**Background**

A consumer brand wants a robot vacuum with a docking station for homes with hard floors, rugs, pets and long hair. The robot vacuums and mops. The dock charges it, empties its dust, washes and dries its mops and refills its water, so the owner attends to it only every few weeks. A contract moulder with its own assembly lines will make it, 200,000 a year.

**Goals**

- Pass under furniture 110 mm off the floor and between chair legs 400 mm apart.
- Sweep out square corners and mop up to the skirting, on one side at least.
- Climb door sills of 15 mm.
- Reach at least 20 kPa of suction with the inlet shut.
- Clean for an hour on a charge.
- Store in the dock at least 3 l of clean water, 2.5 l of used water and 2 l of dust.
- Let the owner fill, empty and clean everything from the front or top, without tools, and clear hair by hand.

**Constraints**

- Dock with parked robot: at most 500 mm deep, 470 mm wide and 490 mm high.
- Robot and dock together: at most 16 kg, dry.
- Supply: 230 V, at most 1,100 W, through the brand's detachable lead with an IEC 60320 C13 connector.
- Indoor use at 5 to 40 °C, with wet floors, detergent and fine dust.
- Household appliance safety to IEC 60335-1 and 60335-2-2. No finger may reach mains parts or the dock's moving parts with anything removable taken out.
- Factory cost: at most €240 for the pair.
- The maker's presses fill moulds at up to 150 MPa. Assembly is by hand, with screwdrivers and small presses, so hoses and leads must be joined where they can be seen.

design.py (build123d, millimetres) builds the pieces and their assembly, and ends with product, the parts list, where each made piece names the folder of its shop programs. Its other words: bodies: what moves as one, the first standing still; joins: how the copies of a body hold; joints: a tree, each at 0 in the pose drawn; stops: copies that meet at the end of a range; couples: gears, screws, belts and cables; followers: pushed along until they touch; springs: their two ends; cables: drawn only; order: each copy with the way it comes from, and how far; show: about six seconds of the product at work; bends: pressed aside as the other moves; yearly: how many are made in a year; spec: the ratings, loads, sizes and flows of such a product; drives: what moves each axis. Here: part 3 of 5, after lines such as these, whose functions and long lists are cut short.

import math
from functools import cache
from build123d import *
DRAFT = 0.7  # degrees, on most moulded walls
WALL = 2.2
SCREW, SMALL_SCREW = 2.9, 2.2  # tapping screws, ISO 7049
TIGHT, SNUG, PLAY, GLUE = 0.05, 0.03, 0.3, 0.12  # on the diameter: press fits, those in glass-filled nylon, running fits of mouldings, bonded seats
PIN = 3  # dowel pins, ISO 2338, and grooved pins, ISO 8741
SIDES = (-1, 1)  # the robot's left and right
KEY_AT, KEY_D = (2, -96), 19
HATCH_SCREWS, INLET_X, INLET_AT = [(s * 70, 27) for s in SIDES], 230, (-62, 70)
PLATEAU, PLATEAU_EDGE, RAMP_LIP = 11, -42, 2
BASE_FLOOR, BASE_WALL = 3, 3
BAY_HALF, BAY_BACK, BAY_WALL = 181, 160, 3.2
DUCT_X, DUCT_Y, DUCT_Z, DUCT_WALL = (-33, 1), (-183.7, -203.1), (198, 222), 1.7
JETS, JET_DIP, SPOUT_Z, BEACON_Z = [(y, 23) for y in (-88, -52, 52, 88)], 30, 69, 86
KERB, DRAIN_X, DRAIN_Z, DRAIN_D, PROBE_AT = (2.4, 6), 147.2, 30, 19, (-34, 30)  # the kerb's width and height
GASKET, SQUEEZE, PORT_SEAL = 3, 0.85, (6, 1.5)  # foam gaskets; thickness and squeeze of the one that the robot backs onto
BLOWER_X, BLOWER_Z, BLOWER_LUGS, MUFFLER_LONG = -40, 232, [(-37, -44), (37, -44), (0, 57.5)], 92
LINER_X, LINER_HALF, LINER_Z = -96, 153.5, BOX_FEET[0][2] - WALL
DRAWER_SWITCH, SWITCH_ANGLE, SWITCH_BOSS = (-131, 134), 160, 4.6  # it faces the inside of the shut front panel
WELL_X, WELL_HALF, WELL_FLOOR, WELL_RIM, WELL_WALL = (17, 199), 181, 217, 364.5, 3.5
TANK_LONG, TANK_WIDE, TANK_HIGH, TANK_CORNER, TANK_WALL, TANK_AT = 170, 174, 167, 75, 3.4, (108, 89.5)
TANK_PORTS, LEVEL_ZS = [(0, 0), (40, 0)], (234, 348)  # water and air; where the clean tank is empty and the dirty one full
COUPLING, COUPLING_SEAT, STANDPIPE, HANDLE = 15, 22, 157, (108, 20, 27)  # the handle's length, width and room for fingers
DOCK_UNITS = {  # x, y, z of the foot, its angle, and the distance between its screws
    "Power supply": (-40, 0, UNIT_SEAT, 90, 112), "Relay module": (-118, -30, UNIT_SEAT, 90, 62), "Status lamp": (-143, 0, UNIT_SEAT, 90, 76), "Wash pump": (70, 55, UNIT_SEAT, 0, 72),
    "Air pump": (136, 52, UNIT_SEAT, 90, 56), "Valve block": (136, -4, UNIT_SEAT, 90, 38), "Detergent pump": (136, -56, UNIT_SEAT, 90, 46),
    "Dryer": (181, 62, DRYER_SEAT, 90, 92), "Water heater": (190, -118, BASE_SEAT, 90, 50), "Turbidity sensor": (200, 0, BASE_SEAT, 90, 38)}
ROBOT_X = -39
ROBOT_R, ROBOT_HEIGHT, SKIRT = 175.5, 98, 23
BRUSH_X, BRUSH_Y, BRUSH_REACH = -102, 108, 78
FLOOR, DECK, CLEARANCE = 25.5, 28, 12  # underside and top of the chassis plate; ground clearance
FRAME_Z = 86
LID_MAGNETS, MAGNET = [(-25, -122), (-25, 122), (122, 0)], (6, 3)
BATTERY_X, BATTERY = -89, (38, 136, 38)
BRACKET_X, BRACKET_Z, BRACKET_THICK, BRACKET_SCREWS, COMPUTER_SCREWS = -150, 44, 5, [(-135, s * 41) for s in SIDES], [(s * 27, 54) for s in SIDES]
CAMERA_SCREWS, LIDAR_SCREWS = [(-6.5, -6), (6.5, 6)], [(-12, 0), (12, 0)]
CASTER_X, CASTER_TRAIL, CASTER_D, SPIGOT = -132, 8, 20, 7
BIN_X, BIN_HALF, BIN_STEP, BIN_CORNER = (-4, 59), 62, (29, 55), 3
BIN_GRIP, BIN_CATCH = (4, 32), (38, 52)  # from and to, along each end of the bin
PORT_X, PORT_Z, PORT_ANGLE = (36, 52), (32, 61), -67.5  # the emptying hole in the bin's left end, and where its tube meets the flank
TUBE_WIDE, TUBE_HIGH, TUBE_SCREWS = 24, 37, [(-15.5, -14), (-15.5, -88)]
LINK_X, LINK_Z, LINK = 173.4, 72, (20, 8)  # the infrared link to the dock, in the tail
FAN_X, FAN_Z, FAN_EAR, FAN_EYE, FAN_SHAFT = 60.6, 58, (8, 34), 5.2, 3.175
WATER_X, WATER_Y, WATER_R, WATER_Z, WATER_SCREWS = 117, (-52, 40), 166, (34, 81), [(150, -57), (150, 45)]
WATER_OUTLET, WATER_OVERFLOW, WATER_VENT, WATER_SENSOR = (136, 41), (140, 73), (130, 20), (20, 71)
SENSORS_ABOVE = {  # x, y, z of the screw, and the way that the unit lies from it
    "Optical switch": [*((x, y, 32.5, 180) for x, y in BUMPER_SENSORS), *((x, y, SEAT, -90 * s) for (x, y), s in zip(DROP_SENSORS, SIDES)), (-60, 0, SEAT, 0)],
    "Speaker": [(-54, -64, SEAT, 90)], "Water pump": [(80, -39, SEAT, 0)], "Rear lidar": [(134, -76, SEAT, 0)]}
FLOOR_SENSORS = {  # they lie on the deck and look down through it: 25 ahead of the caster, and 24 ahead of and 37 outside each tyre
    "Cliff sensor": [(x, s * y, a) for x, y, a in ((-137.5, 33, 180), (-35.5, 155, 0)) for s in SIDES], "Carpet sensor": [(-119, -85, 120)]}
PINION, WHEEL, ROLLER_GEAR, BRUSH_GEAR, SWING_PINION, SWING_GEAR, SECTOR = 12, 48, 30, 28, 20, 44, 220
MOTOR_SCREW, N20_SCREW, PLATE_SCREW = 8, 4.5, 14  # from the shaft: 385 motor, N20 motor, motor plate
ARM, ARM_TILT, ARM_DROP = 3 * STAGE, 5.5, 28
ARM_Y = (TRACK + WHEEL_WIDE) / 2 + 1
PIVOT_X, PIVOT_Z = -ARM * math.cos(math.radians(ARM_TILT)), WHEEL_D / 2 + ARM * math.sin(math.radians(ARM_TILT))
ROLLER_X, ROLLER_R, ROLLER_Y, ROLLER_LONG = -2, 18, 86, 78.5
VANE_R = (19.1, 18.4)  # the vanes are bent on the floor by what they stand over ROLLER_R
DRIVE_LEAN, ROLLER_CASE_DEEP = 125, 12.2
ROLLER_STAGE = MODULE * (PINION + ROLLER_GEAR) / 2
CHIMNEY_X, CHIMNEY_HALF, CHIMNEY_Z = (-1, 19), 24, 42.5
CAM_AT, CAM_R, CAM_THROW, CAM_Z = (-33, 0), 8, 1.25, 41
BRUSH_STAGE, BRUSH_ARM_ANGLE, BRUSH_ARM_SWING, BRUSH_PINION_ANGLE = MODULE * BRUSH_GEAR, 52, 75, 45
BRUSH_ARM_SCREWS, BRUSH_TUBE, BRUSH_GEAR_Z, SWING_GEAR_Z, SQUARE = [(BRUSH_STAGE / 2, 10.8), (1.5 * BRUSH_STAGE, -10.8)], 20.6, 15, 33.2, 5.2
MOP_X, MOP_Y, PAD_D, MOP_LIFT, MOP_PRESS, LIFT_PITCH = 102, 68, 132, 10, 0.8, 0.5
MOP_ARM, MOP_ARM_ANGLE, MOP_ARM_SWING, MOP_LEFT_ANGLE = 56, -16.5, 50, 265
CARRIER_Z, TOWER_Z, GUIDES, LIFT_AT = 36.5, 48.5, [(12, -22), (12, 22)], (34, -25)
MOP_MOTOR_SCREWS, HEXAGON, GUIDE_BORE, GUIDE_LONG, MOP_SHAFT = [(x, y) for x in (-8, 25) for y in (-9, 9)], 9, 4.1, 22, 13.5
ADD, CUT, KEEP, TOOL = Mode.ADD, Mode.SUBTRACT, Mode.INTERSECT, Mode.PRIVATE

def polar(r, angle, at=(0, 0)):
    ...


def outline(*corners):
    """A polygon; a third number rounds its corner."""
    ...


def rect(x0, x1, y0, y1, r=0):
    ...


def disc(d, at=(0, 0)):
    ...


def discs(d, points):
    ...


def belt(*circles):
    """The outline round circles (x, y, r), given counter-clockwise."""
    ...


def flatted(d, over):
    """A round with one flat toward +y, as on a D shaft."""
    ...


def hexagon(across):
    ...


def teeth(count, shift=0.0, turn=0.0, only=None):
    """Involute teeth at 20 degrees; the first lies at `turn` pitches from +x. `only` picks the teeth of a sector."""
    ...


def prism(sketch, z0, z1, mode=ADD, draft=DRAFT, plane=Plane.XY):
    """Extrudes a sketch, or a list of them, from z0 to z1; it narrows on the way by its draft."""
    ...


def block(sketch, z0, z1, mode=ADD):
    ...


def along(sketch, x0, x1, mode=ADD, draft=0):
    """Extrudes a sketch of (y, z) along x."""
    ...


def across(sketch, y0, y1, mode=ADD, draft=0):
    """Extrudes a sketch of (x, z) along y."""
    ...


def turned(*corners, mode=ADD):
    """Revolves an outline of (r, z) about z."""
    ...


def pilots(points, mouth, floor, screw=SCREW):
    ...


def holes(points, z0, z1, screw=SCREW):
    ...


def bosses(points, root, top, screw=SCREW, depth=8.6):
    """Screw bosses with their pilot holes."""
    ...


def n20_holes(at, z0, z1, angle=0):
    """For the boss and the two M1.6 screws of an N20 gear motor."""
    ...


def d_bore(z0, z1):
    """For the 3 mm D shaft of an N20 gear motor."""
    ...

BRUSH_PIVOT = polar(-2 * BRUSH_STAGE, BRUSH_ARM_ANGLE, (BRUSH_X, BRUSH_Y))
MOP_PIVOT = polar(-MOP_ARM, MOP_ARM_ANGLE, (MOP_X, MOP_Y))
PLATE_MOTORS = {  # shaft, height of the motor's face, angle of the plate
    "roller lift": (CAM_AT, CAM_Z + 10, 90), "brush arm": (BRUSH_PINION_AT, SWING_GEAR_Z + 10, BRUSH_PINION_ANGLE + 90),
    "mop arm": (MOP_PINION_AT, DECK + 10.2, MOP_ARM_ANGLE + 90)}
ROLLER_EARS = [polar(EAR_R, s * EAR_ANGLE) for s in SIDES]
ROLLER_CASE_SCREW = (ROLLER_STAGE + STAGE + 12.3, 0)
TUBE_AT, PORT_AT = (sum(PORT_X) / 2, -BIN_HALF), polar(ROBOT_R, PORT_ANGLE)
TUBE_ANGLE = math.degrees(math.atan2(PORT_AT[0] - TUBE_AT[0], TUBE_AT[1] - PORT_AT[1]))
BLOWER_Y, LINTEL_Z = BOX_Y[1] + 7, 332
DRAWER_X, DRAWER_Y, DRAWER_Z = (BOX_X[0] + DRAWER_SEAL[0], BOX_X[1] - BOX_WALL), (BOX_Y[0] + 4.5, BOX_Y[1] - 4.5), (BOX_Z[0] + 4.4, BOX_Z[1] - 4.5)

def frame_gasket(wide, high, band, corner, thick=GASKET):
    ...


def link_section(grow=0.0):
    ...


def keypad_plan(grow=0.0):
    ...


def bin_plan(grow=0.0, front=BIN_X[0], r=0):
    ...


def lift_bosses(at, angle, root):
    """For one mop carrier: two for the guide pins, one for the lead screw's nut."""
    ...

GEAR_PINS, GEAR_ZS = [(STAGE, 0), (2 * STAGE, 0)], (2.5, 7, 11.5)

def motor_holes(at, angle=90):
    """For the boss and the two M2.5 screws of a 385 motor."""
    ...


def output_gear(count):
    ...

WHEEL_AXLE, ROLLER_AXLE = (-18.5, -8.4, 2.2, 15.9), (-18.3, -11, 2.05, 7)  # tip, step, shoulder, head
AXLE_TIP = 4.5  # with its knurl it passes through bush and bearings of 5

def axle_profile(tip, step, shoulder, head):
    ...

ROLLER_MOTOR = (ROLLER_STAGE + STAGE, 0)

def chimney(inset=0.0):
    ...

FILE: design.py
def roller_case_plan(inset=0.0):
    return belt((0, 0, 14.4 - inset), (ROLLER_STAGE, -0.01, 20.2 - inset), (*ROLLER_MOTOR, 15.4 - inset), (ROLLER_STAGE, 0.01, 20.2 - inset))


def roller_case_rim():
    return (roller_case_plan() + belt((*ROLLER_EARS[0], 3.2), (*ROLLER_EARS[1], 3.19))).face()


def make_roller_case():
    top = ROLLER_CASE_DEEP
    with BuildPart() as case:
        prism(roller_case_plan(), top, 0)
        block(roller_case_rim(), top - 2, top)
        prism(roller_case_plan(1.8), top, 2, CUT)
        bosses([ROLLER_CASE_SCREW], 2, top, SMALL_SCREW, 5.5)
        block(disc(6.2, (ROLLER_STAGE, 0)), 2, GEAR_ZS[0] - 0.2)
        block(disc(5.4, (ROLLER_STAGE, 0)), 0, -2)
        block(disc(PIN - SNUG, (ROLLER_STAGE, 0)), -1, 3, CUT)
        prism(disc(15), 0, -11)
        block(disc(11 - TIGHT), 2, -3, CUT)  # seats of two 685 bearings
        block(disc(11 - TIGHT), -11, -6, CUT)
        block(disc(9), -6, -3, CUT)
        motor_holes(ROLLER_MOTOR)
        holes(ROLLER_EARS, 0, top, SMALL_SCREW)
    return case.part


def make_roller_cover():
    top = ROLLER_CASE_DEEP
    with BuildPart() as cover:
        block(roller_case_rim(), top, top + 1.8)
        block(disc(6.2, (ROLLER_STAGE, 0)), top, GEAR_ZS[0] + 9.2)
        block(disc(PIN + 0.1, (ROLLER_STAGE, 0)), top - 1, top + 0.9, CUT)
        holes(ROLLER_EARS + [ROLLER_CASE_SCREW], top, top + 2, SMALL_SCREW)
    return cover.part


def make_roller_gear():
    return output_gear(ROLLER_GEAR)


def make_roller_axle():
    with BuildPart() as axle:
        turned(*axle_profile(*ROLLER_AXLE))
    return axle.part


CORE_R, CORE_Z, KEY_Z = (11.2, 10.4), (-6.2, -ROLLER_LONG), (ROLLER_AXLE[1] - 0.4, ROLLER_AXLE[0])
ROLLER_PULL = CORE_Z[0] + 2.3 - KEY_Z[1]  # slid inward by this, less than the gap between the two, a roller is free of its key and drops out


def make_roller_key():
    z0, z1 = KEY_Z
    with BuildPart() as key:
        prism(hexagon(HEXAGON), z0, z1, draft=1)
        block(disc(6.8), z0, ROLLER_AXLE[1])  # bears on the inner ring
        block(disc(AXLE_TIP - SNUG), z0, z1, CUT)
        block(disc(5.2), ROLLER_AXLE[1], z0, CUT)
    return key.part


def make_roller_core():
    (r0, r1), (z0, z1), web, seat = CORE_R, CORE_Z, KEY_Z[0] - 0.2, KEY_Z[1]
    with BuildPart() as core:  # the flange keeps hair from the bearings
        turned((0, web), (8.6, web), (8.8, z0 + 1.8), (16.4, z0 + 1.8), (16.4, z0), (r0, z0), (r1, z1), (r1 - 1.3, z1), (r1 - 2, web - 2.2), (6.7, web - 2.2), (6.6, seat - 1.6), (4.8, seat - 1.6), (4.7, seat - 4.6), (0, seat - 4.6))
        prism(hexagon(HEXAGON + 0.04), KEY_Z[0], seat, CUT, 1)  # a taper seat on the key; the magnet draws it onto the axle's end
        block(disc(MAGNET[0] + GLUE), seat, seat - MAGNET[1], CUT)
    return core.part


def make_roller_sleeve():
    (r0, r1), (z0, z1) = CORE_R, CORE_Z
    with BuildPart() as sleeve:
        turned((r0, z0), (r0 + 1.4, z0), (r1 + 1.4, z1), (r1, z1))
        vanes = prism([Rot(Z=a) * rect(r1, VANE_R[0] + 2, -1.5, 1.5) for a in range(0, 360, 60)], z0, z1, TOOL, 0.55)
        add(vanes & turned((r0 + 0.5, z0), (VANE_R[0], z0), (VANE_R[1], z1), (r1 + 0.5, z1), mode=TOOL))
    return sleeve.part


HAIR_SEAL = -CORE_Z[0] - 1.7


def make_hair_seal():
    with BuildPart() as seal:
        block(disc(24) - disc(15.2), 0, HAIR_SEAL)
    return seal.part


def make_lift_cam():
    with BuildPart() as cam:
        block(disc(2 * CAM_R, (CAM_THROW, 0)), 0, 3)
        block(disc(5.6), 3, 6)
        d_bore(0, 6)
    return cam.part


FOLD_Z = 49.5


def bellows(inset=0.0):
    rows = ((CHIMNEY_Z + 0.9, -1.1), (FOLD_Z, -6), (BIN_STEP[1] + 0.6, -0.6))
    return Solid.make_loft([Pos(0, 0, z) * chimney(size + inset).outer_wire() for z, size in rows], ruled=True)


def make_suction_boot():
    """One fold: 13 high when free and 3 when flat; the raised housing leaves it 4.3."""
    z = CHIMNEY_Z
    with BuildPart() as boot:
        add(bellows())
        add(bellows(1.2), mode=CUT)
        block(chimney(-1.1), z - 2.4, z + 0.9)
        block(chimney(0.8), z - 2.4, z, CUT)  # 0.5 smaller all round than the chimney
        block(chimney(1.6), z, z + 0.9, CUT)
    return boot.part


# ---------------------------------------------------------------- robot: side brushes

def brush_arm_plan(inset=0.0):
    return rect(inset - 13, 2 * BRUSH_STAGE + 13 - inset, inset - 13, 13 - inset, 12.99 - inset)


BRUSH_IDLER, BRUSH_END = (BRUSH_STAGE, 0), (2 * BRUSH_STAGE, 0)
CLUTCH_D, CLUTCH_Z = 19, SWING_GEAR_Z + 4  # the swing gear's seat, and the underside of the collar over its spring washer
DETENTS, DETENT_HIGH = (0, 110, 230), 0.45  # unevenly spaced: the gear drops in at one angle only


def detents(z, reach, play=0.0):
    """Radial teeth with flanks of 45 degrees that stand on z."""
    high = DETENT_HIGH + play
    return [Rot(Z=a) * along(outline((-0.6 - high, z), (0.6 + high, z), (0.6, z + high), (-0.6, z + high)), CLUTCH_D / 2 - 0.3, reach, TOOL) for a in DETENTS]

def make_brush_arm():
    top, foot = SKIRT - 0.5, BRUSH_GEAR_Z - 0.3
    with BuildPart() as arm:
        prism(brush_arm_plan(), top, foot)
        prism(brush_arm_plan(1.6), foot, top - 2, CUT)
        bosses(BRUSH_ARM_SCREWS, top - 1, foot, SMALL_SCREW, 6)
        block(discs(6.2, [BRUSH_IDLER]) + discs(9, [BRUSH_END]), top - 2, BRUSH_GEAR_Z + 4.1)
        block(disc(PIN - TIGHT, BRUSH_IDLER), foot, top - 0.9, CUT)
        block(disc(5 + PLAY, BRUSH_END), foot, top, CUT)
        prism(disc(BRUSH_TUBE + 2.8), top, FLOOR - 0.2)
        prism(disc(BRUSH_TUBE + 0.1), FLOOR - 0.2, SWING_GEAR_Z, draft=0.55)
        prism(disc(CLUTCH_D + 0.1), SWING_GEAR_Z, CLUTCH_Z + 2.4, draft=0.55)
        add(detents(SWING_GEAR_Z, BRUSH_TUBE / 2 - 0.05))
        prism(disc(16.4), CLUTCH_Z + 2.4, top, CUT)
        n20_holes((0, 0), top - 2, top)
    return arm.part


def make_brush_arm_cover():
    z = BRUSH_GEAR_Z - 0.3
    with BuildPart() as cover:
        block(brush_arm_plan(0.1), z - 1.7, z)
        block([disc(4), disc(PIN + 0.1, BRUSH_IDLER), disc(8 + PLAY, BRUSH_END)], z - 2, z, CUT)
        holes(BRUSH_ARM_SCREWS, z - 2, z, SMALL_SCREW)
    return cover.part


def make_brush_drive_gear():
    with BuildPart() as gear:
        block(teeth(BRUSH_GEAR), 0, 3.8)
        d_bore(0, 3.8)
    return gear.part


def make_brush_idler():
    with BuildPart() as gear:
        block(teeth(BRUSH_GEAR, turn=0.5), 0, 3.8)
        block(disc(PIN + 0.1), 0, 3.8, CUT)
    return gear.part


BRUSH_HUB_Z = (8.6, 12.6)  # the square that drives a brush


def brush_bead(play=0.0, mode=ADD):
    """Round, and 0.3 proud of the square's sides: the soft brush snaps over it and pulls off by hand."""
    r, z = SQUARE / 2 + 0.3 + play, sum(BRUSH_HUB_Z) / 2
    turned((0, z - 0.7), (r - 0.5, z - 0.7), (r, z - 0.2), (r, z + 0.2), (r - 0.5, z + 0.7), (0, z + 0.7), mode=mode)


def brush_square():
    block(rect(-SQUARE / 2, SQUARE / 2, -SQUARE / 2, SQUARE / 2, 0.8), *BRUSH_HUB_Z)
    brush_bead()
    block(disc(2), BRUSH_HUB_Z[0], BRUSH_HUB_Z[0] + 8, CUT)  # cored


def make_brush_output_gear():
    z = BRUSH_GEAR_Z
    with BuildPart() as gear:
        block(teeth(BRUSH_GEAR), z, z + 3.8)
        block(disc(8), BRUSH_HUB_Z[1], z)
        block(disc(5), z + 3.8, z + 6.8)
        block(disc(2), z + 6.8, z + 2.8, CUT)
        brush_square()
    return gear.part


def make_brush_hub():
    with BuildPart() as hub:
        prism(disc(8), BRUSH_HUB_Z[1], FLOOR - 2)
        d_bore(FLOOR - 2, DECK - 10.2)
        brush_square()
    return hub.part


BRUSH_PATH, TUFT = [(4, 4), (17, 15), (26.5, 26), (30.5, 37), (31, 46)], ((31, 40), (31, 71))  # forward and outward from the hub
BRUSH_THICK, BRUSH_DIP = 3, 2.2  # the tufts would reach this far under the floor, and are bent against it


def brush_cone(rise=0.0):
    """All that lies under a side brush's arms."""
    return turned((0, -5), (90, -5), (90, cone_height(90) + rise), (44, cone_height(44) + rise), (11, 7.6 + rise), (0, 7.6 + rise), mode=TOOL)


def cone_height(r):
    return 4.8 - (4.8 + BRUSH_DIP) * (r - 44) / (BRUSH_REACH - 44)


TUFT_ENDS = [Vector(-x, y, cone_height(math.hypot(x, y)) + BRUSH_THICK / 2) for x, y in TUFT]


def make_tuft():
    """A flat bundle of bristles along z, which fans out from the arm."""
    long = (TUFT_ENDS[1] - TUFT_ENDS[0]).length
    with BuildPart() as tuft:
        loft([Pos(0, 0, z) * rect(-wide, wide, -thick, thick, 0.4) for z, wide, thick in ((0, 1.1, 0.55), (8, 1.1, 0.55), (long, 3.5, 1))], ruled=True)
    return tuft.part


def tuft_seats(side):
    root, tip = (Vector(p.X, side * p.Y, p.Z) for p in TUFT_ENDS)
    return [Rot(Z=a) * Location(Plane(root, (1, 0, 0), tip - root)) for a in (0, 180)]


def side_brush(side):
    """Two swept arms; the one that points out of the body curves forward, then sideways."""
    path = Edge.make_spline([(-x, side * y) for x, y in BRUSH_PATH])
    stations = [(path.position_at(t), path.tangent_at(t), w) for t, w in ((0, 2.6), (0.2, 2.3), (0.4, 2), (0.6, 1.9), (0.8, 2.3), (1, 2.4))]
    edges = [[p + Vector(-d.Y, d.X) * (s * w) for p, d, w in stations] for s in SIDES]
    arm = Face(Wire([*map(Edge.make_spline, edges), *(Edge.make_line(edges[0][k], edges[1][k]) for k in (0, -1))]))
    tufts = [seat * make_tuft() for seat in tuft_seats(side)]
    with BuildPart() as brush:
        block([arm, Rot(Z=180) * arm], 0, 12)
        add(brush_cone(BRUSH_THICK) - brush_cone(), mode=KEEP)
        add(tufts, mode=CUT)
        turned((0, 6), (7.5, 6, 1.5), (11, 8.9), (11, BRUSH_HUB_Z[1] - 0.2, 0.8), (0, BRUSH_HUB_Z[1] - 0.2))
        block(disc(17) - disc(11), 10, 13, CUT)
        block(Rot(Z=side * BRUSH_ARM_ANGLE) * rect(-SQUARE / 2, SQUARE / 2, -SQUARE / 2, SQUARE / 2, 0.8), *BRUSH_HUB_Z, CUT)
        brush_bead(0.05, CUT)
    return brush.part


def make_left_brush():
    return side_brush(-1)


def make_right_brush():
    return side_brush(1)


def notches():
    return detents(0, BRUSH_TUBE / 2 + 0.3, 0.03)


def make_swing_gear():
    with BuildPart() as gear:
        block(Rot(Z=BRUSH_PINION_ANGLE - BRUSH_ARM_ANGLE) * teeth(SWING_GEAR, turn=0.5), 0, 3)
        block(disc(CLUTCH_D + 0.45), 0, 3, CUT)
        add(notches(), mode=CUT)
    return gear.part


def make_clutch_collar():
    """The spring washer under it holds the swing gear on the arm's detents with 8 N: they let go at 0.13 N m, and the arm folds away from a knock."""
    with BuildPart() as collar:
        block(disc(24.4) - disc(CLUTCH_D - TIGHT), 0, 2.4)
    return collar.part


def make_swing_pinion():
    with BuildPart() as pinion:
        block(teeth(SWING_PINION), 0, 3.3)
        block(disc(18), 3.3, 4.5)  # holds the wheel or sector down
        block(disc(5.6), 4.5, 7)
        d_bore(0, 7)
    return pinion.part


# ---------------------------------------------------------------- robot: mops

def make_mop_arm():
    z0, z1, (gx, gy), nut = DECK + 0.2, DECK + 3.2, (MOP_ARM - GUIDES[0][0], GUIDES[1][1]), (MOP_ARM - LIFT_AT[0], -LIFT_AT[1])
    with BuildPart() as arm:
        block(teeth(SECTOR, turn=0.5, only=range(-35, 3)) - disc(2 * 66), z0, z1)
        block(belt((0, 0, 9), (*polar(66, -25), 5), (64, 2, 6), (gx, gy, 6), (*nut, 6)), z0, z1)
        block(outline(polar(61, -55), polar(72, -55), polar(73, -36), polar(73, -17), polar(72, 3), polar(60, 3), polar(61, -30)), z0, z1)
        block(disc(SPIGOT), z0, FLOOR - 2.7)
        lift_bosses((MOP_ARM, 0), 180, z1 - 1)
        block(disc(15.2, (MOP_ARM, 0)), z0, z1, CUT)
        pilots([(0, 0)], FLOOR - 2.7, z1)
    return arm.part


def make_mop_carrier():
    z = CARRIER_Z
    with BuildPart() as carrier:
        block(rect(-14, 31, -16, 16, 3) + rect(7, 17, -26.5, 26.5, 4.9) + disc(18, LIFT_AT) + rect(20, 36, -25, -10), z, z + 2.5)
        prism(discs(8.6, GUIDES), z + 2.5, z + GUIDE_LONG)
        block(discs(GUIDE_BORE, GUIDES), z, z + GUIDE_LONG, CUT)
        prism(disc(17, LIFT_AT), z + 2.5, TOWER_Z)
        prism(disc(13.6, LIFT_AT), z, TOWER_Z - 1.6, CUT)
        n20_holes(LIFT_AT, TOWER_Z - 2, TOWER_Z)
        block([disc(11), *discs(3.4, MOP_MOTOR_SCREWS)], z, z + 2.5, CUT)
    return carrier.part


GUIDE_HEAD = CARRIER_Z + GUIDE_LONG + MOP_LIFT
GUIDE_PIN = [(0, CARRIER_Z - 6.5), (1.7, CARRIER_Z - 6.5), (2, CARRIER_Z - 6), (2, GUIDE_HEAD), (3.4, GUIDE_HEAD), (3.4, GUIDE_HEAD + 1.3), (3.1, GUIDE_HEAD + 1.6), (0, GUIDE_HEAD + 1.6)]
STEM_Z, PAD_Z, MOP_SHAFT_END = 17.5, 5, CARRIER_Z + 2.5 - MOP_SHAFT


def make_guide_pin():
    with BuildPart() as pin:
        turned(*GUIDE_PIN)
    return pin.part


def make_mop_socket():
    with BuildPart() as socket:
        turned((2, 9), (7, 9), (6.8, STEM_Z + 2), (5.4, STEM_Z + 6), (5.2, CARRIER_Z - 0.5), (2.3, CARRIER_Z - 0.5))
        prism(hexagon(HEXAGON + 0.4), 9, STEM_Z, CUT)
        turned((0, STEM_Z), (3.4, STEM_Z), (1.6, STEM_Z + 1.8), (1.6, MOP_SHAFT_END), (0, MOP_SHAFT_END), mode=CUT)  # for an ISO 10642 M3 screw, whose head the disc's magnet grips
        block(flatted(6 - TIGHT, 5.5 - TIGHT), MOP_SHAFT_END, CARRIER_Z, CUT)
        prism(disc(6.8), CARRIER_Z - 0.5, CARRIER_Z - 4, CUT, 6)  # lead-in
    return socket.part


def make_mop_disc():
    r, z = PAD_D / 2 - 3, PAD_Z
    with BuildPart() as plate:  # the trough catches the water and its holes wet the pad
        turned((0, z), (r, z), (r, z + 1.8), (47, z + 1.8), (46.6, z + 4), (45.4, z + 4), (45, z + 1.8), (33, z + 1.8), (32.6, z + 4), (31.4, z + 4), (31, z + 1.8), (0, z + 1.8))
        prism([Rot(Z=a) * rect(4, 32, -0.7, 0.7) for a in range(0, 360, 60)], z + 1.8, z + 3.6)
        prism(hexagon(HEXAGON + 0.2), z + 1.8, STEM_Z)
        block(disc(MAGNET[0] + GLUE), STEM_Z - MAGNET[1], STEM_Z, CUT)
        prism(disc(5.4), z, STEM_Z - MAGNET[1] - 1.6, CUT)
        block(discs(3, [polar(39, a) for a in range(0, 360, 30)]), z, z + 2, CUT)
    return plate.part


def make_mop_pad():
    with BuildPart() as pad:
        block(disc(PAD_D) - disc(30), 0, PAD_Z)
    return pad.part


# ---------------------------------------------------------------- robot: dust, air and water

BIN_TOP, FILTER = FRAME_Z + 2, (9, 58)


def bin_body(inset=0.0):
    step, z = BIN_STEP
    return [prism(bin_plan(-inset), BIN_TOP, z + inset, TOOL), prism(bin_plan(-inset, step), BIN_TOP, DECK + inset, TOOL)]


def bin_inlet(grow=0.0):
    return rect(CHIMNEY_X[0] + 2.2 - grow, CHIMNEY_X[1] - 2 + grow, 3 - CHIMNEY_HALF - grow, CHIMNEY_HALF - 3 + grow, 3 + grow)


def flap_plan(grow=0.0):
    """In x and z; it is stuck on along its rear edge."""
    return rect(PORT_X[0] - 1.4 - grow, PORT_X[1] + 3.5 + grow, PORT_Z[0] - 1.1 - grow, PORT_Z[1] + 1.1 + grow, 2 + grow)


FLAP, FLAP_SEAT = 2, 1  # rubber of 60 Shore A, stiff enough to span the hole against the fan's full suction; the wall behind it


def make_dust_bin():
    x = BIN_X[1] - 2.6 - FILTER[0]
    with BuildPart() as box:
        add(bin_body())
        add(bin_body(1.8), mode=CUT)
        prism(bin_inlet(1.6), BIN_STEP[1] + 1, BIN_STEP[1] + 14)
        prism(bin_inlet(), BIN_STEP[1], BIN_STEP[1] + 14, CUT)
        guides = [outline((x - 2.3, s * (FILTER[1] / 2 - 3)), (x, s * (FILTER[1] / 2 - 3)), (x, s * FILTER[1] / 2), (BIN_X[1] - 1.2, s * FILTER[1] / 2), (BIN_X[1] - 1.2, s * (FILTER[1] / 2 + 2.3)), (x - 2.3, s * (FILTER[1] / 2 + 2.3))) for s in SIDES]
        prism(guides, DECK + 1, 64, draft=0.55)
        land = rect(BIN_STEP[0], BIN_X[1], -BIN_HALF, FLAP + FLAP_SEAT + (BIN_TOP - DECK) * math.tan(math.radians(DRAFT)) - BIN_HALF)
        add(prism(land, DECK, PORT_Z[1] + 3, TOOL) & bin_body(1)[1])  # backs the flap's recess
        along(disc(24, (0, FAN_Z)), BIN_X[1] - 4, BIN_X[1] + 1, CUT)
        across(rect(*PORT_X, *PORT_Z, 2), 4 - BIN_HALF, -BIN_HALF - 1, CUT)  # the dock empties it here
        add(across(flap_plan(0.25), 4 - BIN_HALF, -BIN_HALF - 1, TOOL) - bin_body(FLAP)[1], mode=CUT)
        for s in SIDES:  # a grip at each end, and a bead that snaps under the upper frame
            block(rect(BIN_GRIP[0] + 3, BIN_GRIP[1] - 3, s * (BIN_HALF - 1), s * (BIN_HALF + 8), 0.9), BIN_TOP - 2, BIN_TOP)
            along(outline(*((s * (BIN_HALF + y), FRAME_Z + z) for y, z in ((-0.5, -4), (1, -1), (1, -0.45), (-0.5, 1.05)))), *BIN_CATCH)
    return box.part


def make_emptying_flap():
    with BuildPart() as flap:
        block(flap_plan(), 0, FLAP)
    return flap.part


TUBE_START, TUBE_END = BIN_HALF - (BIN_TOP - DECK) * math.tan(math.radians(DRAFT)) + GASKET - SQUEEZE, ROBOT_R - WALL - GASKET + 0.3
TUBE_GASKET = (TUBE_WIDE + 1.4, TUBE_HIGH - 0.2, 2.6, 3)


def tube_bore(end=-120):
    return across(rect(2 - TUBE_WIDE / 2, TUBE_WIDE / 2 - 2, DECK + 2, DECK + TUBE_HIGH - 2, 2), 3, end, TOOL, 0.55)


def make_emptying_tube():
    """From the bin's left end to the flank, along its own -y; 18 x 31 clear."""
    between = rect(0, 200, -TUBE_START, -200) & Rot(Z=PORT_ANGLE) * rect(0, TUBE_END, -100, 100)
    plan = rect(-TUBE_WIDE / 2, TUBE_WIDE / 2, -120, 10) & Rot(Z=-TUBE_ANGLE) * Pos(-TUBE_AT[0], -TUBE_AT[1]) * between
    with BuildPart() as tube:
        prism(plan, DECK, DECK + TUBE_HIGH)
        block([rect(x - 3, x + 5, y - 3.5, y + 3.5, 1.5) for x, y in TUBE_SCREWS], DECK, DECK + 1.8)
        add(tube_bore(), mode=CUT)
        holes(TUBE_SCREWS, DECK, DECK + 2, SMALL_SCREW)
    return tube.part


def make_tube_seal():
    return frame_gasket(*TUBE_GASKET)


def make_bin_lid():
    with BuildPart() as lid:
        block(bin_plan(3), BIN_TOP, BIN_TOP + 2)
        prism(bin_plan(-12.6, r=1) - bin_plan(-14, r=1), BIN_TOP, BIN_TOP - 2)  # locates the seal
    return lid.part


def make_bin_seal():
    """It wedges into the bin's rim, which holds the lid on, and lies on the filter."""
    with BuildPart() as seal:
        block(bin_plan(-1.4) - bin_plan(-12.4, r=1), 0, 2)
    return seal.part


# The fan's frame: z along its shaft, from the inlet.
FAN_R, FAN_LONG, DIFFUSER_Z, BLADES = 27, 44, 19.5, 9


def fan_eyes():
    """They close round the grommets, which carry the gasket's push and the pull of the suction."""
    return discs(FAN_EYE, [(s * FAN_EAR[1], FAN_EAR[0]) for s in SIDES])


def make_fan_housing():
    with BuildPart() as housing:
        turned((11, 0), (15, 0), (15.2, 3), (FAN_R - 0.4, 11), (FAN_R, 14), (FAN_R - 0.3, FAN_LONG), (FAN_R - 1.9, FAN_LONG), (FAN_R - 2.2, DIFFUSER_Z), (FAN_R - 3, DIFFUSER_Z), (FAN_R - 3.2, 13), (11, 4.4, 2))
        block([rect(-12, 12, s * 3, s * 4.6) for s in SIDES], 0, 2)  # finger guard
        for s in SIDES:  # ears
            prism(rect(s * 25, s * (FAN_EAR[1] + 6.5), -1.3, 1.3), 14, 2.5)
        across(fan_eyes(), -3, 3, CUT)
    return housing.part


def make_fan_diffuser():
    z = DIFFUSER_Z
    with BuildPart() as diffuser:
        block(disc(38), z, z + 3)
        block(disc(2 * (FAN_R - 2.2) + TIGHT + 0.03) - disc(2 * FAN_R - 7), z, z + 3)
        block([Rot(Z=k * 360 / 11) * Pos(21.3, 0) * Rot(Z=35) * rect(-3.4, 3.4, -0.6, 0.6) for k in range(11)], z, z + 3)
        block([disc(10.1), *discs(2.8, [(-MOTOR_SCREW, 0), (MOTOR_SCREW, 0)])], z, z + 3, CUT)
    return diffuser.part


IMPELLER_BORE, BALANCE_RING = 3.15, (18.5, 22.5, 1.2)  # pressed on the shaft; the ring's radii and height
IMPELLER_HUB, IMPELLER_DISH = [(4.6, 6.4), (8, 3.7), (15, 1.5)], [(14, 0), (5, 1.4), (3.6, 0)]  # radius and depth from the back: the cone that carries the blades' roots, and the hollow behind it


def make_impeller():
    """Balanced with its rotor to grade G2.5, by drilling into the ring on its back and the nose of its hub, before the housing is welded shut."""
    z, (r0, r1, ring) = DIFFUSER_Z - 2.6, BALANCE_RING
    sweep = [(6, 0), (14, 24), (22, 42)]
    sides = [[polar(r, a + s * math.degrees(0.95 / r)) for r, a in sweep] for s in SIDES]
    blade = Face(Wire([*(Edge.make_three_point_arc(*p) for p in sides), *(Edge.make_line(sides[0][k], sides[1][k]) for k in (0, -1))]))
    with BuildPart() as impeller:
        prism([Rot(Z=k * 360 / BLADES) * blade for k in range(BLADES)], z - 1, 5, draft=1.5)
        add(turned((0, 5.5), (11, 5.5), (21.8, 12.6), (22.2, z), (0, z), mode=TOOL), mode=KEEP)
        turned((IMPELLER_BORE / 2, 9), (3.4, 9), *((r, z - depth) for r, depth in IMPELLER_HUB), (r1, z - 1.5), (r1, z), (r1 - 0.3, z + ring), (r0 + 0.3, z + ring), (r0, z),
               *((r, z - depth) for r, depth in IMPELLER_DISH), (IMPELLER_BORE / 2, z))
    return impeller.part


def make_muffler():
    with BuildPart() as muffler:
        block(disc(2 * FAN_R - 2.6) - disc(29), 0, 12)
    return muffler.part


def make_fan_gasket():
    with BuildPart() as gasket:
        block(disc(32) - disc(22), 0, GASKET)
    return gasket.part


def water_plan(inset=0.0):
    (y0, y1), r = (WATER_Y[0] + inset, WATER_Y[1] - inset), WATER_R - inset
    plan = (disc(2 * r) & rect(WATER_X + inset, 200, y0, y1)).face()
    return plan.fillet_2d(5 - inset, plan.vertices())


def make_water_tank():
    z0, z1 = WATER_Z
    with BuildPart() as tank:
        prism(water_plan(), z0, z1)
        block([rect(x - 4, x + 4, y + math.copysign(3.5, y), y - math.copysign(6, y), 2) for x, y in WATER_SCREWS], z0, z0 + 1.6)
        prism(water_plan(1.6), z0, z1 - 1.6, CUT)
        holes(WATER_SCREWS, z0, z0 + 2, SMALL_SCREW)
        block(disc(4, WATER_VENT), z1 - 2, z1, CUT)
        along(disc(8 + GLUE, (0, SPOUT_Z - PLATEAU)), WATER_R - 5, WATER_R + 1, CUT)
        across([disc(5 + GLUE, WATER_OUTLET), disc(8 + GLUE, WATER_OVERFLOW)], WATER_Y[0] - 1, WATER_Y[0] + 4, CUT)
    return tank.part


def make_water_tank_floor():
    z = WATER_Z[0]
    with BuildPart() as floor:
        block(water_plan(), z - 1.6, z)
        block(water_plan(1.7) - water_plan(2.9), z, z + 1.2)
    return floor.part


# ---------------------------------------------------------------- bought parts

def revolved(*corners):
    with BuildPart() as part:
        turned(*corners)
    return part.part


def make_screw(d, length, head, high, point):
    """Pan head with a cross recess; tapping screws end in a point."""
    with BuildPart() as screw:
        turned((0, -length), (d / 2 - 0.4 * point, -length), (d / 2, point - length), (d / 2, 0), (head / 2, 0), (head / 2, high * 0.55), (head / 3.1, high), (0, high))
        block(rect(-d / 2, d / 2, -d / 10, d / 10) + rect(-d / 10, d / 10, -d / 2, d / 2), high / 2, high, CUT)
    return screw.part


def make_countersunk_screw():
    with BuildPart() as screw:  # ISO 10642 M3 x 12
        turned((0, -12), (1.2, -12), (1.5, -11.7), (1.5, -1.86), (3.36, 0), (0, 0))
        block(hexagon(2), 0, -1.2, CUT)
    return screw.part


def make_ring(outer, inner, length):
    return revolved((inner / 2, 0), (outer / 2, 0), (outer / 2, length), (inner / 2, length))


def make_dowel(length):
    r = PIN / 2
    return revolved((0, 0), (r - 0.3, 0), (r, 0.3), (r, length - 0.3), (r - 0.3, length), (0, length))


def make_spring_washer():
    arcs = [Edge.make_three_point_arc((-12.2, z - 0.12), (0, z + 0.8), (12.2, z - 0.12)) for z in (0, 0.3)]
    with BuildPart() as washer:
        across(Face(Wire([*arcs, *(Edge.make_line(arcs[0] @ t, arcs[1] @ t) for t in (0, 1))])), -13, 13)
        block(disc(24) - disc(CLUTCH_D + 0.2), -1, 2, KEEP)
    return washer.part


def make_magnet():
    return revolved((0, 0), (MAGNET[0] / 2, 0), (MAGNET[0] / 2, MAGNET[1]), (0, MAGNET[1]))


def make_insert():
    return revolved((1.5, -4), (2, -4), (2, 0), (1.5, 0))


def make_can_motor(d, length, shaft, encoder=False):
    """Its face lies on z = 0 and the can below, with two M2.5 threads."""
    with BuildPart() as motor:
        turned((0, -length), (d / 2, -length, 1), (d / 2, 0, 1), (5, 0), (5, 2), (shaft / 2 + 0.03, 2), (shaft / 2 + 0.03, -12), (0, -12))
        block(discs(2.5, [(-MOTOR_SCREW, 0), (MOTOR_SCREW, 0)]), 0, -4, CUT)
        block([rect(s * 9 - 0.3, s * 9 + 0.3, -1.4, 1.4) for s in SIDES], -length, -length - 3)
        if encoder:
            block(disc(24), -length - 1.2, -length - 2.4)
            block(disc(12), -length - 2.4, -length - 5)
    return motor.part


def make_motor_shaft(d, length):
    return revolved((0, -11.9), (d / 2, -11.9), (d / 2, length), (0, length))


def make_n20(encoder=False):
    """Its face lies on z = 0 and the motor above."""
    with BuildPart() as motor:
        block(rect(-6, 6, -5, 5, 0.5), 0, 9)
        block(disc(12) & rect(-7, 7, -5, 5), 9, 24)
        block(disc(4), 0, -0.8)
        block(disc(3.06), -1, 4.6, CUT)
        block(discs(1.6, [(-N20_SCREW, 0), (N20_SCREW, 0)]), 0, 3, CUT)
        block([rect(s * 4 - 0.2, s * 4 + 0.2, -0.9, 0.9) for s in SIDES], 24, 27)
        if encoder:
            block(rect(-6, 6, -5, 5), 26, 27)
            block(disc(7.6), 27, 31)
    return motor.part


def make_d_shaft(d, length, tap=0):
    with BuildPart() as shaft:
        block(disc(d), 4.5, -1)
        block(flatted(d, d - 0.5), -1, -length)
        if tap:
            block(disc(tap), -length, 2 * tap - length, CUT)
    return shaft.part


def make_lead_screw():
    return revolved((0, -19), (1.5, -19), (1.5, 4.5), (0, 4.5))


def make_mop_motor():
    with BuildPart() as motor:
        block(rect(-14.5, 31.5, -16, 16, 3), 0, 25)
        along(disc(24.4, (0, 12.5)), 31.5, 62.5)
        along([rect(s * 8 - 0.3, s * 8 + 0.3, 11, 14) for s in SIDES], 62.5, 66)
        block(disc(10), 0, -0.8)
        block(disc(6.06), -1, 4.6, CUT)
        block(discs(3, MOP_MOTOR_SCREWS), 0, 5, CUT)
    return motor.part


def make_battery():
    x, y, z = BATTERY
    with BuildPart() as battery:
        across(rect(-x / 2, x / 2, 0, z, 9), -y / 2, y / 2)
    return battery.part


def make_camera():
    """Looks along +z from its seat."""
    with BuildPart() as camera:
        block(rect(-9, 9, -8.5, 8.5, 1.5), 0, 4)
        turned((0, 4), (5.6, 4), (5.6, 8.5), (4.9, 8.5), (4.9, 14.4), (3.6, 14.4), (2, 15.4), (0, 15.6))
        block(discs(2, CAMERA_SCREWS), 0, 4, CUT)
    return camera.part


def make_lidar():
    with BuildPart() as lidar:
        block(rect(-15, 15, -6, 6, 1.5), 0, 10)
        block([rect(-10, -1, -4, 4, 1), rect(1, 10, -4, 4, 1)], 10, 11)
        block(discs(2, LIDAR_SCREWS), 0, 5, CUT)
    return lidar.part


def make_computer():
    with BuildPart() as computer:
        block(rect(-31, 31, -5, 25, 2), 0, 1.6)
        block([rect(y - 0.7, y + 0.7, -3, 23) for y in range(-20, 21, 4)], 1.6, 8)
        block(discs(3.2, [(y, 0) for y, _ in COMPUTER_SCREWS]), 0, 2, CUT)
    return computer.part


def make_keypad():
    with BuildPart() as keypad:
        block(keypad_plan(), 0, 4.6)
        block(discs(9, [(0, -11), (0, 11)]), 4.6, 5)
    return keypad.part


def make_module(length, width, height, eye=0, downward=False):
    """A small unit with one ear; its screw stands at the origin."""
    with BuildPart() as module:
        block(rect(-3, 6, -3, 3, 1.5), 0, 1.5)
        block(rect(3.5, 3.5 + length, -width / 2, width / 2, 2), 0, height)
        holes([(0, 0)], 0, 2, SMALL_SCREW)
        if eye:
            block(disc(eye, (3.5 + length / 2, 0)), *((0, 0.6) if downward else (height, height - 0.6)), CUT)
    return module.part


def make_link():
    """Looks along +z: a receiver either side of a septum steers the robot onto the dock's beam, and the emitter answers."""
    with BuildPart() as link:
        block(link_section(), -7, 0)
        block(discs(4, [(-6, 0), (0, 0), (6, 0)]), 0, 0.4)
    return link.part


def make_water_pump():
    with BuildPart() as pump:
        add(make_module(14, 14, 14))
        block(disc(12, (10.5, 0)), 14, 38)
    return pump.part


def make_filter():
    (x, y), z = FILTER, BIN_TOP - 2 - DECK - 1.8
    with BuildPart() as pleats:
        block(rect(0.1, x, 0.2 - y / 2, y / 2 - 0.2), 0, z)
        block([outline((0, k - 1.5), (5, k), (0, k + 1.5)) for k in range(-24, 25, 4)], 3, z - 3, CUT)
        block(rect(x - 2, x, 3 - y / 2, y / 2 - 3), 3, z - 3, CUT)  # its soft rim lies on the bin's wall
    return pleats.part


def make_grommet():
    return revolved((1.6, 0), (4.5, 0), (4.5, 2.2), (2.6, 2.2), (2.6, 4.8), (4.5, 4.8), (4.5, 6.6), (1.6, 6.6))


def make_fitting(d, flange, inside, outside, bore):
    """Sealed into a wall at z = 0: the flange and nose stand above, the tail below."""
    return revolved((bore / 2, -inside), (d / 2 - 0.6, -inside), (d / 2, 1 - inside), (d / 2, 0), (flange / 2, 0), (flange / 2, 1.5), (d / 2, 1.5), (d / 2 - 0.3, outside), (bore / 2, outside))


def make_refill_spout():
    """Its soft nose goes 5 mm into the robot's valve."""
    return revolved((1.2, -12), (3.4, -12), (4, -11), (4, 0), (6, 0), (6, 1.5), (4, 1.5), (3.7, 20), (2.1, 22), (2, 27), (1.5, 28.5), (1.2, 28.5))


def make_refill_valve():
    return revolved((2.3, -7), (3.4, -7), (4, -6), (4, 0), (5.5, 0), (5.5, 1.5), (4.4, 1.5), (4.4, 9.2), (4, 9.2), (2.3, 6.8))


def make_vent():
    return revolved((0, 0), (5, 0), (5, 0.3), (0, 0.3))


def tank_socket(bore, *top):
    """Flush with the tank's underside, so that the tank stands; its mouth has a lead-in for the well's spigot."""
    r, seat = COUPLING / 2 + 0.1, COUPLING_SEAT / 2
    return revolved((bore / 2, 7.2), (r, 7.2), (r, 1.6), (r + 1.5, 0.1), (seat, 0.1), (seat, TANK_WALL), (seat + 2, TANK_WALL), (seat + 2, 4.8), (r + 1.6, 4.8), (r + 1.6, 8.7), *top)


def make_tank_valve():
    return tank_socket(5, (2.5, 8.7))


def make_standpipe():
    top = STANDPIPE
    return tank_socket(5, (4, 8.7), (4, top - 22), (8, top - 18), (8, top), (6.5, top), (6.5, top - 17), (2.5, top - 21))


def make_riser():
    z = STANDPIPE - 4.5
    with BuildPart() as riser:
        add(tank_socket(12, (7.2, 8.7), (7.2, z + 8.5), (0, z + 8.5), (0, z + 7), (6, z + 7)))
        along(disc(14, (0, z)), -4, -22)
        block(disc(12), 10, z + 7, CUT)
        along(disc(11.8, (0, z)), 0, -22, CUT)
    return riser.part


def make_float():
    with BuildPart() as cage:
        block(rect(-8, 8, -10, 10, 2), 0, 12)
    return cage.part


def make_valve_seat(bore):
    r, seat, tail = COUPLING / 2, COUPLING_SEAT / 2, bore / 2 + 1.5
    return revolved((bore / 2, -20), (tail, -20), (tail, -5), (seat + 3, -5), (seat + 3, -WELL_WALL), (seat, -WELL_WALL), (seat, 0), (r, 0), (r, 5.6), (r - 1, 7), (bore / 2, 7))


def make_drain():
    """Dips into the sump; 16 mm bore."""
    mouth = BASE_FLOOR + 2 - DRAIN_Z
    with BuildPart() as drain:
        block(disc(DRAIN_D), mouth, 10)
        along(disc(DRAIN_D - 0.01), 0, 26)
        block(disc(16), mouth, 8.4, CUT)
        along(disc(15.9), 0, 26, CUT)
    return drain.part


def make_probe():
    """Its two pins end 3 under the kerb's top."""
    with BuildPart() as probe:
        along(disc(9), -1, 10)
        along(rect(-6, 6, -6, 6, 2), -0.1, -10)
        block(discs(1.5, [(-7, -3), (-7, 3)]), -5, PLATEAU + KERB[1] - 3 - PROBE_AT[1])
    return probe.part


def make_inlet_boot():
    """Stretched over the inlet's body; its neck grips the mains lead."""
    with BuildPart() as boot:
        block(rect(-15.7, 15.7, -17.9, 17.9, 4), -10, -43)
        block(disc(11), -43, -48)
        block(rect(-12.85, 12.85, -15.05, 15.05, 1.6), -10, -40, CUT)
        block(disc(5.2), -40, -48, CUT)
    return boot.part


def make_level_sensor():
    with BuildPart() as sensor:
        block(rect(-14, 14, -10, 10, 3), 0, 6)
    return sensor.part


def make_beacon():
    return revolved((0, -12), (7, -12), (7, 0), (9, 0), (9, 1.5), (5, 1.5), (3, 4), (0, 4.5))


def make_key():
    r = KEY_D / 2
    return revolved((0, -14), (r - 2, -14), (r - 2, -8), (r, -8), (r, -0.6), (r - 2, 0), (0, 0))


def make_inlet():
    with BuildPart() as inlet:  # IEC 60320 C14 with fuse, snap-in
        block(rect(-15.5, 15.5, -18, 18, 2), 0, 3)
        block(rect(-13.55, 13.55, -15.8, 15.8, 2.3), 0, -24)
        across(outline((-14.4, -2.1), (-13.2, -9), (13.2, -9), (14.4, -2.1)), -4, 4)
        block(outline((-12.3, -3.3), (12.3, -3.3), (12.3, 8.3), (7.3, 13.3), (-7.3, 13.3), (-12.3, 8.3)), 3, -13.5, CUT)
        block(rect(-12, 12, -14.2, -6.2) - rect(-11.5, 11.5, -13.7, -6.7), 3, 1.5, CUT)  # fuse drawer
        block([rect(x - 1, x + 1, y - 2, y + 2) for x, y in ((-7, 3), (7, 3), (0, 7))], 1.5, -32)
    return inlet.part


def make_unit(name, width, height, can=0, upright=False):
    """A unit of the dock on a foot with two ears; `can` is its motor or boiler."""
    half = DOCK_UNITS[name][4] / 2
    with BuildPart() as unit:
        block(rect(-half - 4, half + 4, -6, 6, 3), 0, 2)
        holes([(-half, 0), (half, 0)], 0, 2)
        block(rect(6 - half, half - 6 if upright or not can else 0, -width / 2, width / 2, 3), 0, height)
        if can and upright:
            block(disc(can), height, height + 3 * can)
        elif can:
            along(disc(can, (0, can / 2 + 3)), 0, half - 6)
    return unit.part


def make_blower():
    """Its inlet lies at z = 0, the motor above."""
    with BuildPart() as blower:
        turned((16, -5), (19.9, -5), (19.9, 0), (48, 0, 4), (48, 32, 5), (34, 36), (34, 78, 6), (12, 80), (12, 86), (0, 86), (0, 4), (16, 4))
        block([belt((0, 0, 22), (x, z, 5)) for x, z in BLOWER_LUGS], 0, 2)
        block(disc(32), 0, 4, CUT)
        holes(BLOWER_LUGS, 0, 2)
    return blower.part


def make_bag():
    (x0, x1), (y0, y1), (z0, z1) = DRAWER_X, DRAWER_Y, DRAWER_Z
    with BuildPart() as bag:
        block(rect(x0 + 5, x1 - 5, y0 + 5, y1 - 12, 5), z0 + BASE_WALL, z1 - 4)
        block(rect(x0 + 6, x1 - 6, y0 + 6, y1 - 13, 4), z0 + BASE_WALL + 1, z1 - 5, CUT)
        across(rect(DUCT_X[0] + 1, DUCT_X[1] - 1, DUCT_Z[0] + 0.5, DUCT_Z[1] + 8, 4), y0 + 6, y0 - 1.1)  # the collar's soft face lies against the box
        across(rect(DUCT_X[0] + 3, DUCT_X[1] - 3, DUCT_Z[0] + 3, DUCT_Z[1] - 2, 3), y0 + 8, y0 - 2, CUT)
    return bag.part


def make_cartridge():
    with BuildPart() as cartridge:
        block(rect(-13, 13, -32, 32, 5), 0, 84)
        block(disc(18), 84, 92)
    return cartridge.part


# ---------------------------------------------------------------- places

def frame(origin, x, z):
    return Location(Plane(origin, x, z))


def spot(place, x=0, y=0, z=0):
    """A point of a placed piece, in the product's frame."""
    return [round(v, 3) for v in (place * Pos(x, y, z)).position]


def down(place, points, z):
    """Screws that go in along the place's -z, with their heads on z."""
    return [place * Pos(x, y, z) for x, y in points]


def up(place, points, z):
    return [place * Pos(x, y, z) * Rot(X=180) for x, y in points]


HERE, ROBOT = Location(), Pos(ROBOT_X, 0, PLATEAU)
FORWARD, BACKWARD = frame((0, 0, 0), (0, -1, 0), (-1, 0, 0)), frame((0, 0, 0), (0, 1, 0), (1, 0, 0))  # z along -x, +x

ARMS = [ROBOT * frame((PIVOT_X, s * ARM_Y, PIVOT_Z), (polar(1, ARM_TILT)[0], 0, -polar(1, ARM_TILT)[1]), (0, s, 0)) for s in SIDES]
AXLES = [arm * Pos(ARM, 0) for arm in ARMS]
DRIVES = [ROBOT * frame((ROLLER_X, s * ROLLER_Y, ROLLER_R), (polar(1, DRIVE_LEAN)[0], 0, polar(1, DRIVE_LEAN)[1]), (0, s, 0)) for s in SIDES]
WHEEL_MOTORS, ROLLER_MOTORS = [arm * Rot(Z=90) for arm in ARMS], [drive * Pos(*ROLLER_MOTOR) * Rot(Z=90) for drive in DRIVES]
BRUSH_ARM = ROBOT * Pos(*BRUSH_PIVOT) * Rot(Z=BRUSH_ARM_ANGLE)
BRUSHES = [ROBOT * Pos(BRUSH_X, s * BRUSH_Y) for s in SIDES]
BRUSH_MOTORS = [BRUSHES[0] * Pos(0, 0, DECK) * Rot(Z=-BRUSH_ARM_ANGLE), BRUSH_ARM * Pos(0, 0, SKIRT - 0.5)]
PLATES = [ROBOT * Pos(*at, z) * Rot(Z=angle) for at, z, angle in PLATE_MOTORS.values()]
PLATE_SHAFTS = [plate * Rot(Z=-90) for plate in PLATES]
MOP_SWING = ROBOT * Pos(*MOP_PIVOT) * Rot(Z=MOP_ARM_ANGLE)
MOP_SEATS = [ROBOT * Pos(MOP_X, s * MOP_Y) * Rot(Z=angle) for s, angle in zip(SIDES, (MOP_LEFT_ANGLE, MOP_ARM_ANGLE + 180))]
MOPS = [seat * Pos(0, 0, -MOP_PRESS) for seat in MOP_SEATS]  # right down, with the pads pressed on the wash plate
MOP_MOTORS, LIFTS = [mop * Pos(0, 0, CARRIER_Z + 2.5) for mop in MOPS], [mop * Pos(*LIFT_AT, TOWER_Z) for mop in MOPS]
CASTER, FAN = ROBOT * Pos(CASTER_X, 0), ROBOT * Pos(FAN_X, 0, FAN_Z) * BACKWARD
CASTER_ROLLER = CASTER * Pos(CASTER_TRAIL, 0, CASTER_D / 2) * Rot(X=-90)
FAN_MOTOR = FAN * Pos(0, 0, DIFFUSER_Z + 3) * Rot(X=180)
BRACKET_BACK, BRACKET_FACE = ROBOT * Pos(BRACKET_X, 0, 0) * BACKWARD, ROBOT * Pos(BRACKET_X, 0, 0) * FORWARD
ABOVE = {name: [ROBOT * Pos(x, y, z) * Rot(Z=a) for x, y, z, a in places] for name, places in SENSORS_ABOVE.items()}
ON_DECK = {name: [ROBOT * Pos(x, y, DECK) * Rot(Z=a) for x, y, a in places] for name, places in FLOOR_SENSORS.items()}
TUBE, DRAWER_SENSOR = ROBOT * Pos(*TUBE_AT) * Rot(Z=TUBE_ANGLE), Pos(*DRAWER_SWITCH, LINER_Z + WALL + SWITCH_BOSS) * Rot(Z=SWITCH_ANGLE)
FLANK, DOCK_LINK = ROBOT * Rot(Z=PORT_ANGLE), ROBOT * Pos(LINK_X, 0, LINK_Z) * BACKWARD
TUBE_ENDS = [ROBOT * Pos(TUBE_AT[0] + 0.3, -TUBE_START) * Rot(Z=90), FLANK * Pos(TUBE_END, 0.5)]
UNITS = {name: Pos(x, y, z) * Rot(Z=angle) for name, (x, y, z, angle, _) in DOCK_UNITS.items()}
TANKS = [Pos(TANK_AT[0], s * TANK_AT[1], WELL_FLOOR) * Rot(Z=90 - 90 * s) for s in SIDES]
SEATS = [tank * Pos(*at) for at in TANK_PORTS for tank in TANKS]
LEVELS = [Pos(TANK_AT[0], s * (WELL_HALF - 1.5 + WELL_WALL), WELL_RIM) * Rot(X=-s * (90 + DRAFT)) * Pos(0, s * (WELL_RIM - z)) for s, z in zip(SIDES, LEVEL_ZS)]
FLOATS = [tank * Pos(0, TANK_WIDE / 2 - TANK_WALL, TANK_HIGH) * Rot(X=89) * Pos(0, z - WELL_FLOOR - TANK_HIGH) for tank, z in zip(TANKS, LEVEL_ZS)]
BLOWER, INLET = frame((BLOWER_X, BLOWER_Y, BLOWER_Z), (-1, 0, 0), (0, 1, 0)), Pos(INLET_X, *INLET_AT) * BACKWARD
OUTLET, OVERFLOW = (ROBOT * Pos(x, WATER_Y[0], WATER_Z[0]) * Rot(X=90 - DRAFT) * Pos(0, z - WATER_Z[0]) for x, z in (WATER_OUTLET, WATER_OVERFLOW))
WATER_GAUGE = ROBOT * Pos(WATER_X, WATER_SENSOR[0], WATER_Z[0]) * Rot(Y=DRAFT) * Pos(0, 0, WATER_SENSOR[1] - WATER_Z[0]) * FORWARD
BAY_WALL_AT = lambda y, z: Pos(BAY_BACK + 0.2 - (z + 5) * 2 / 155, y, z)
N20_SCREWS, MOTOR_SCREWS = [(-N20_SCREW, 0), (N20_SCREW, 0)], [(-MOTOR_SCREW, 0), (MOTOR_SCREW, 0)]
HANDS = ("left", "right")


def each_side(name, seats):
    return {f"{hand} {name}": seats(k) for k, hand in enumerate(HANDS)}
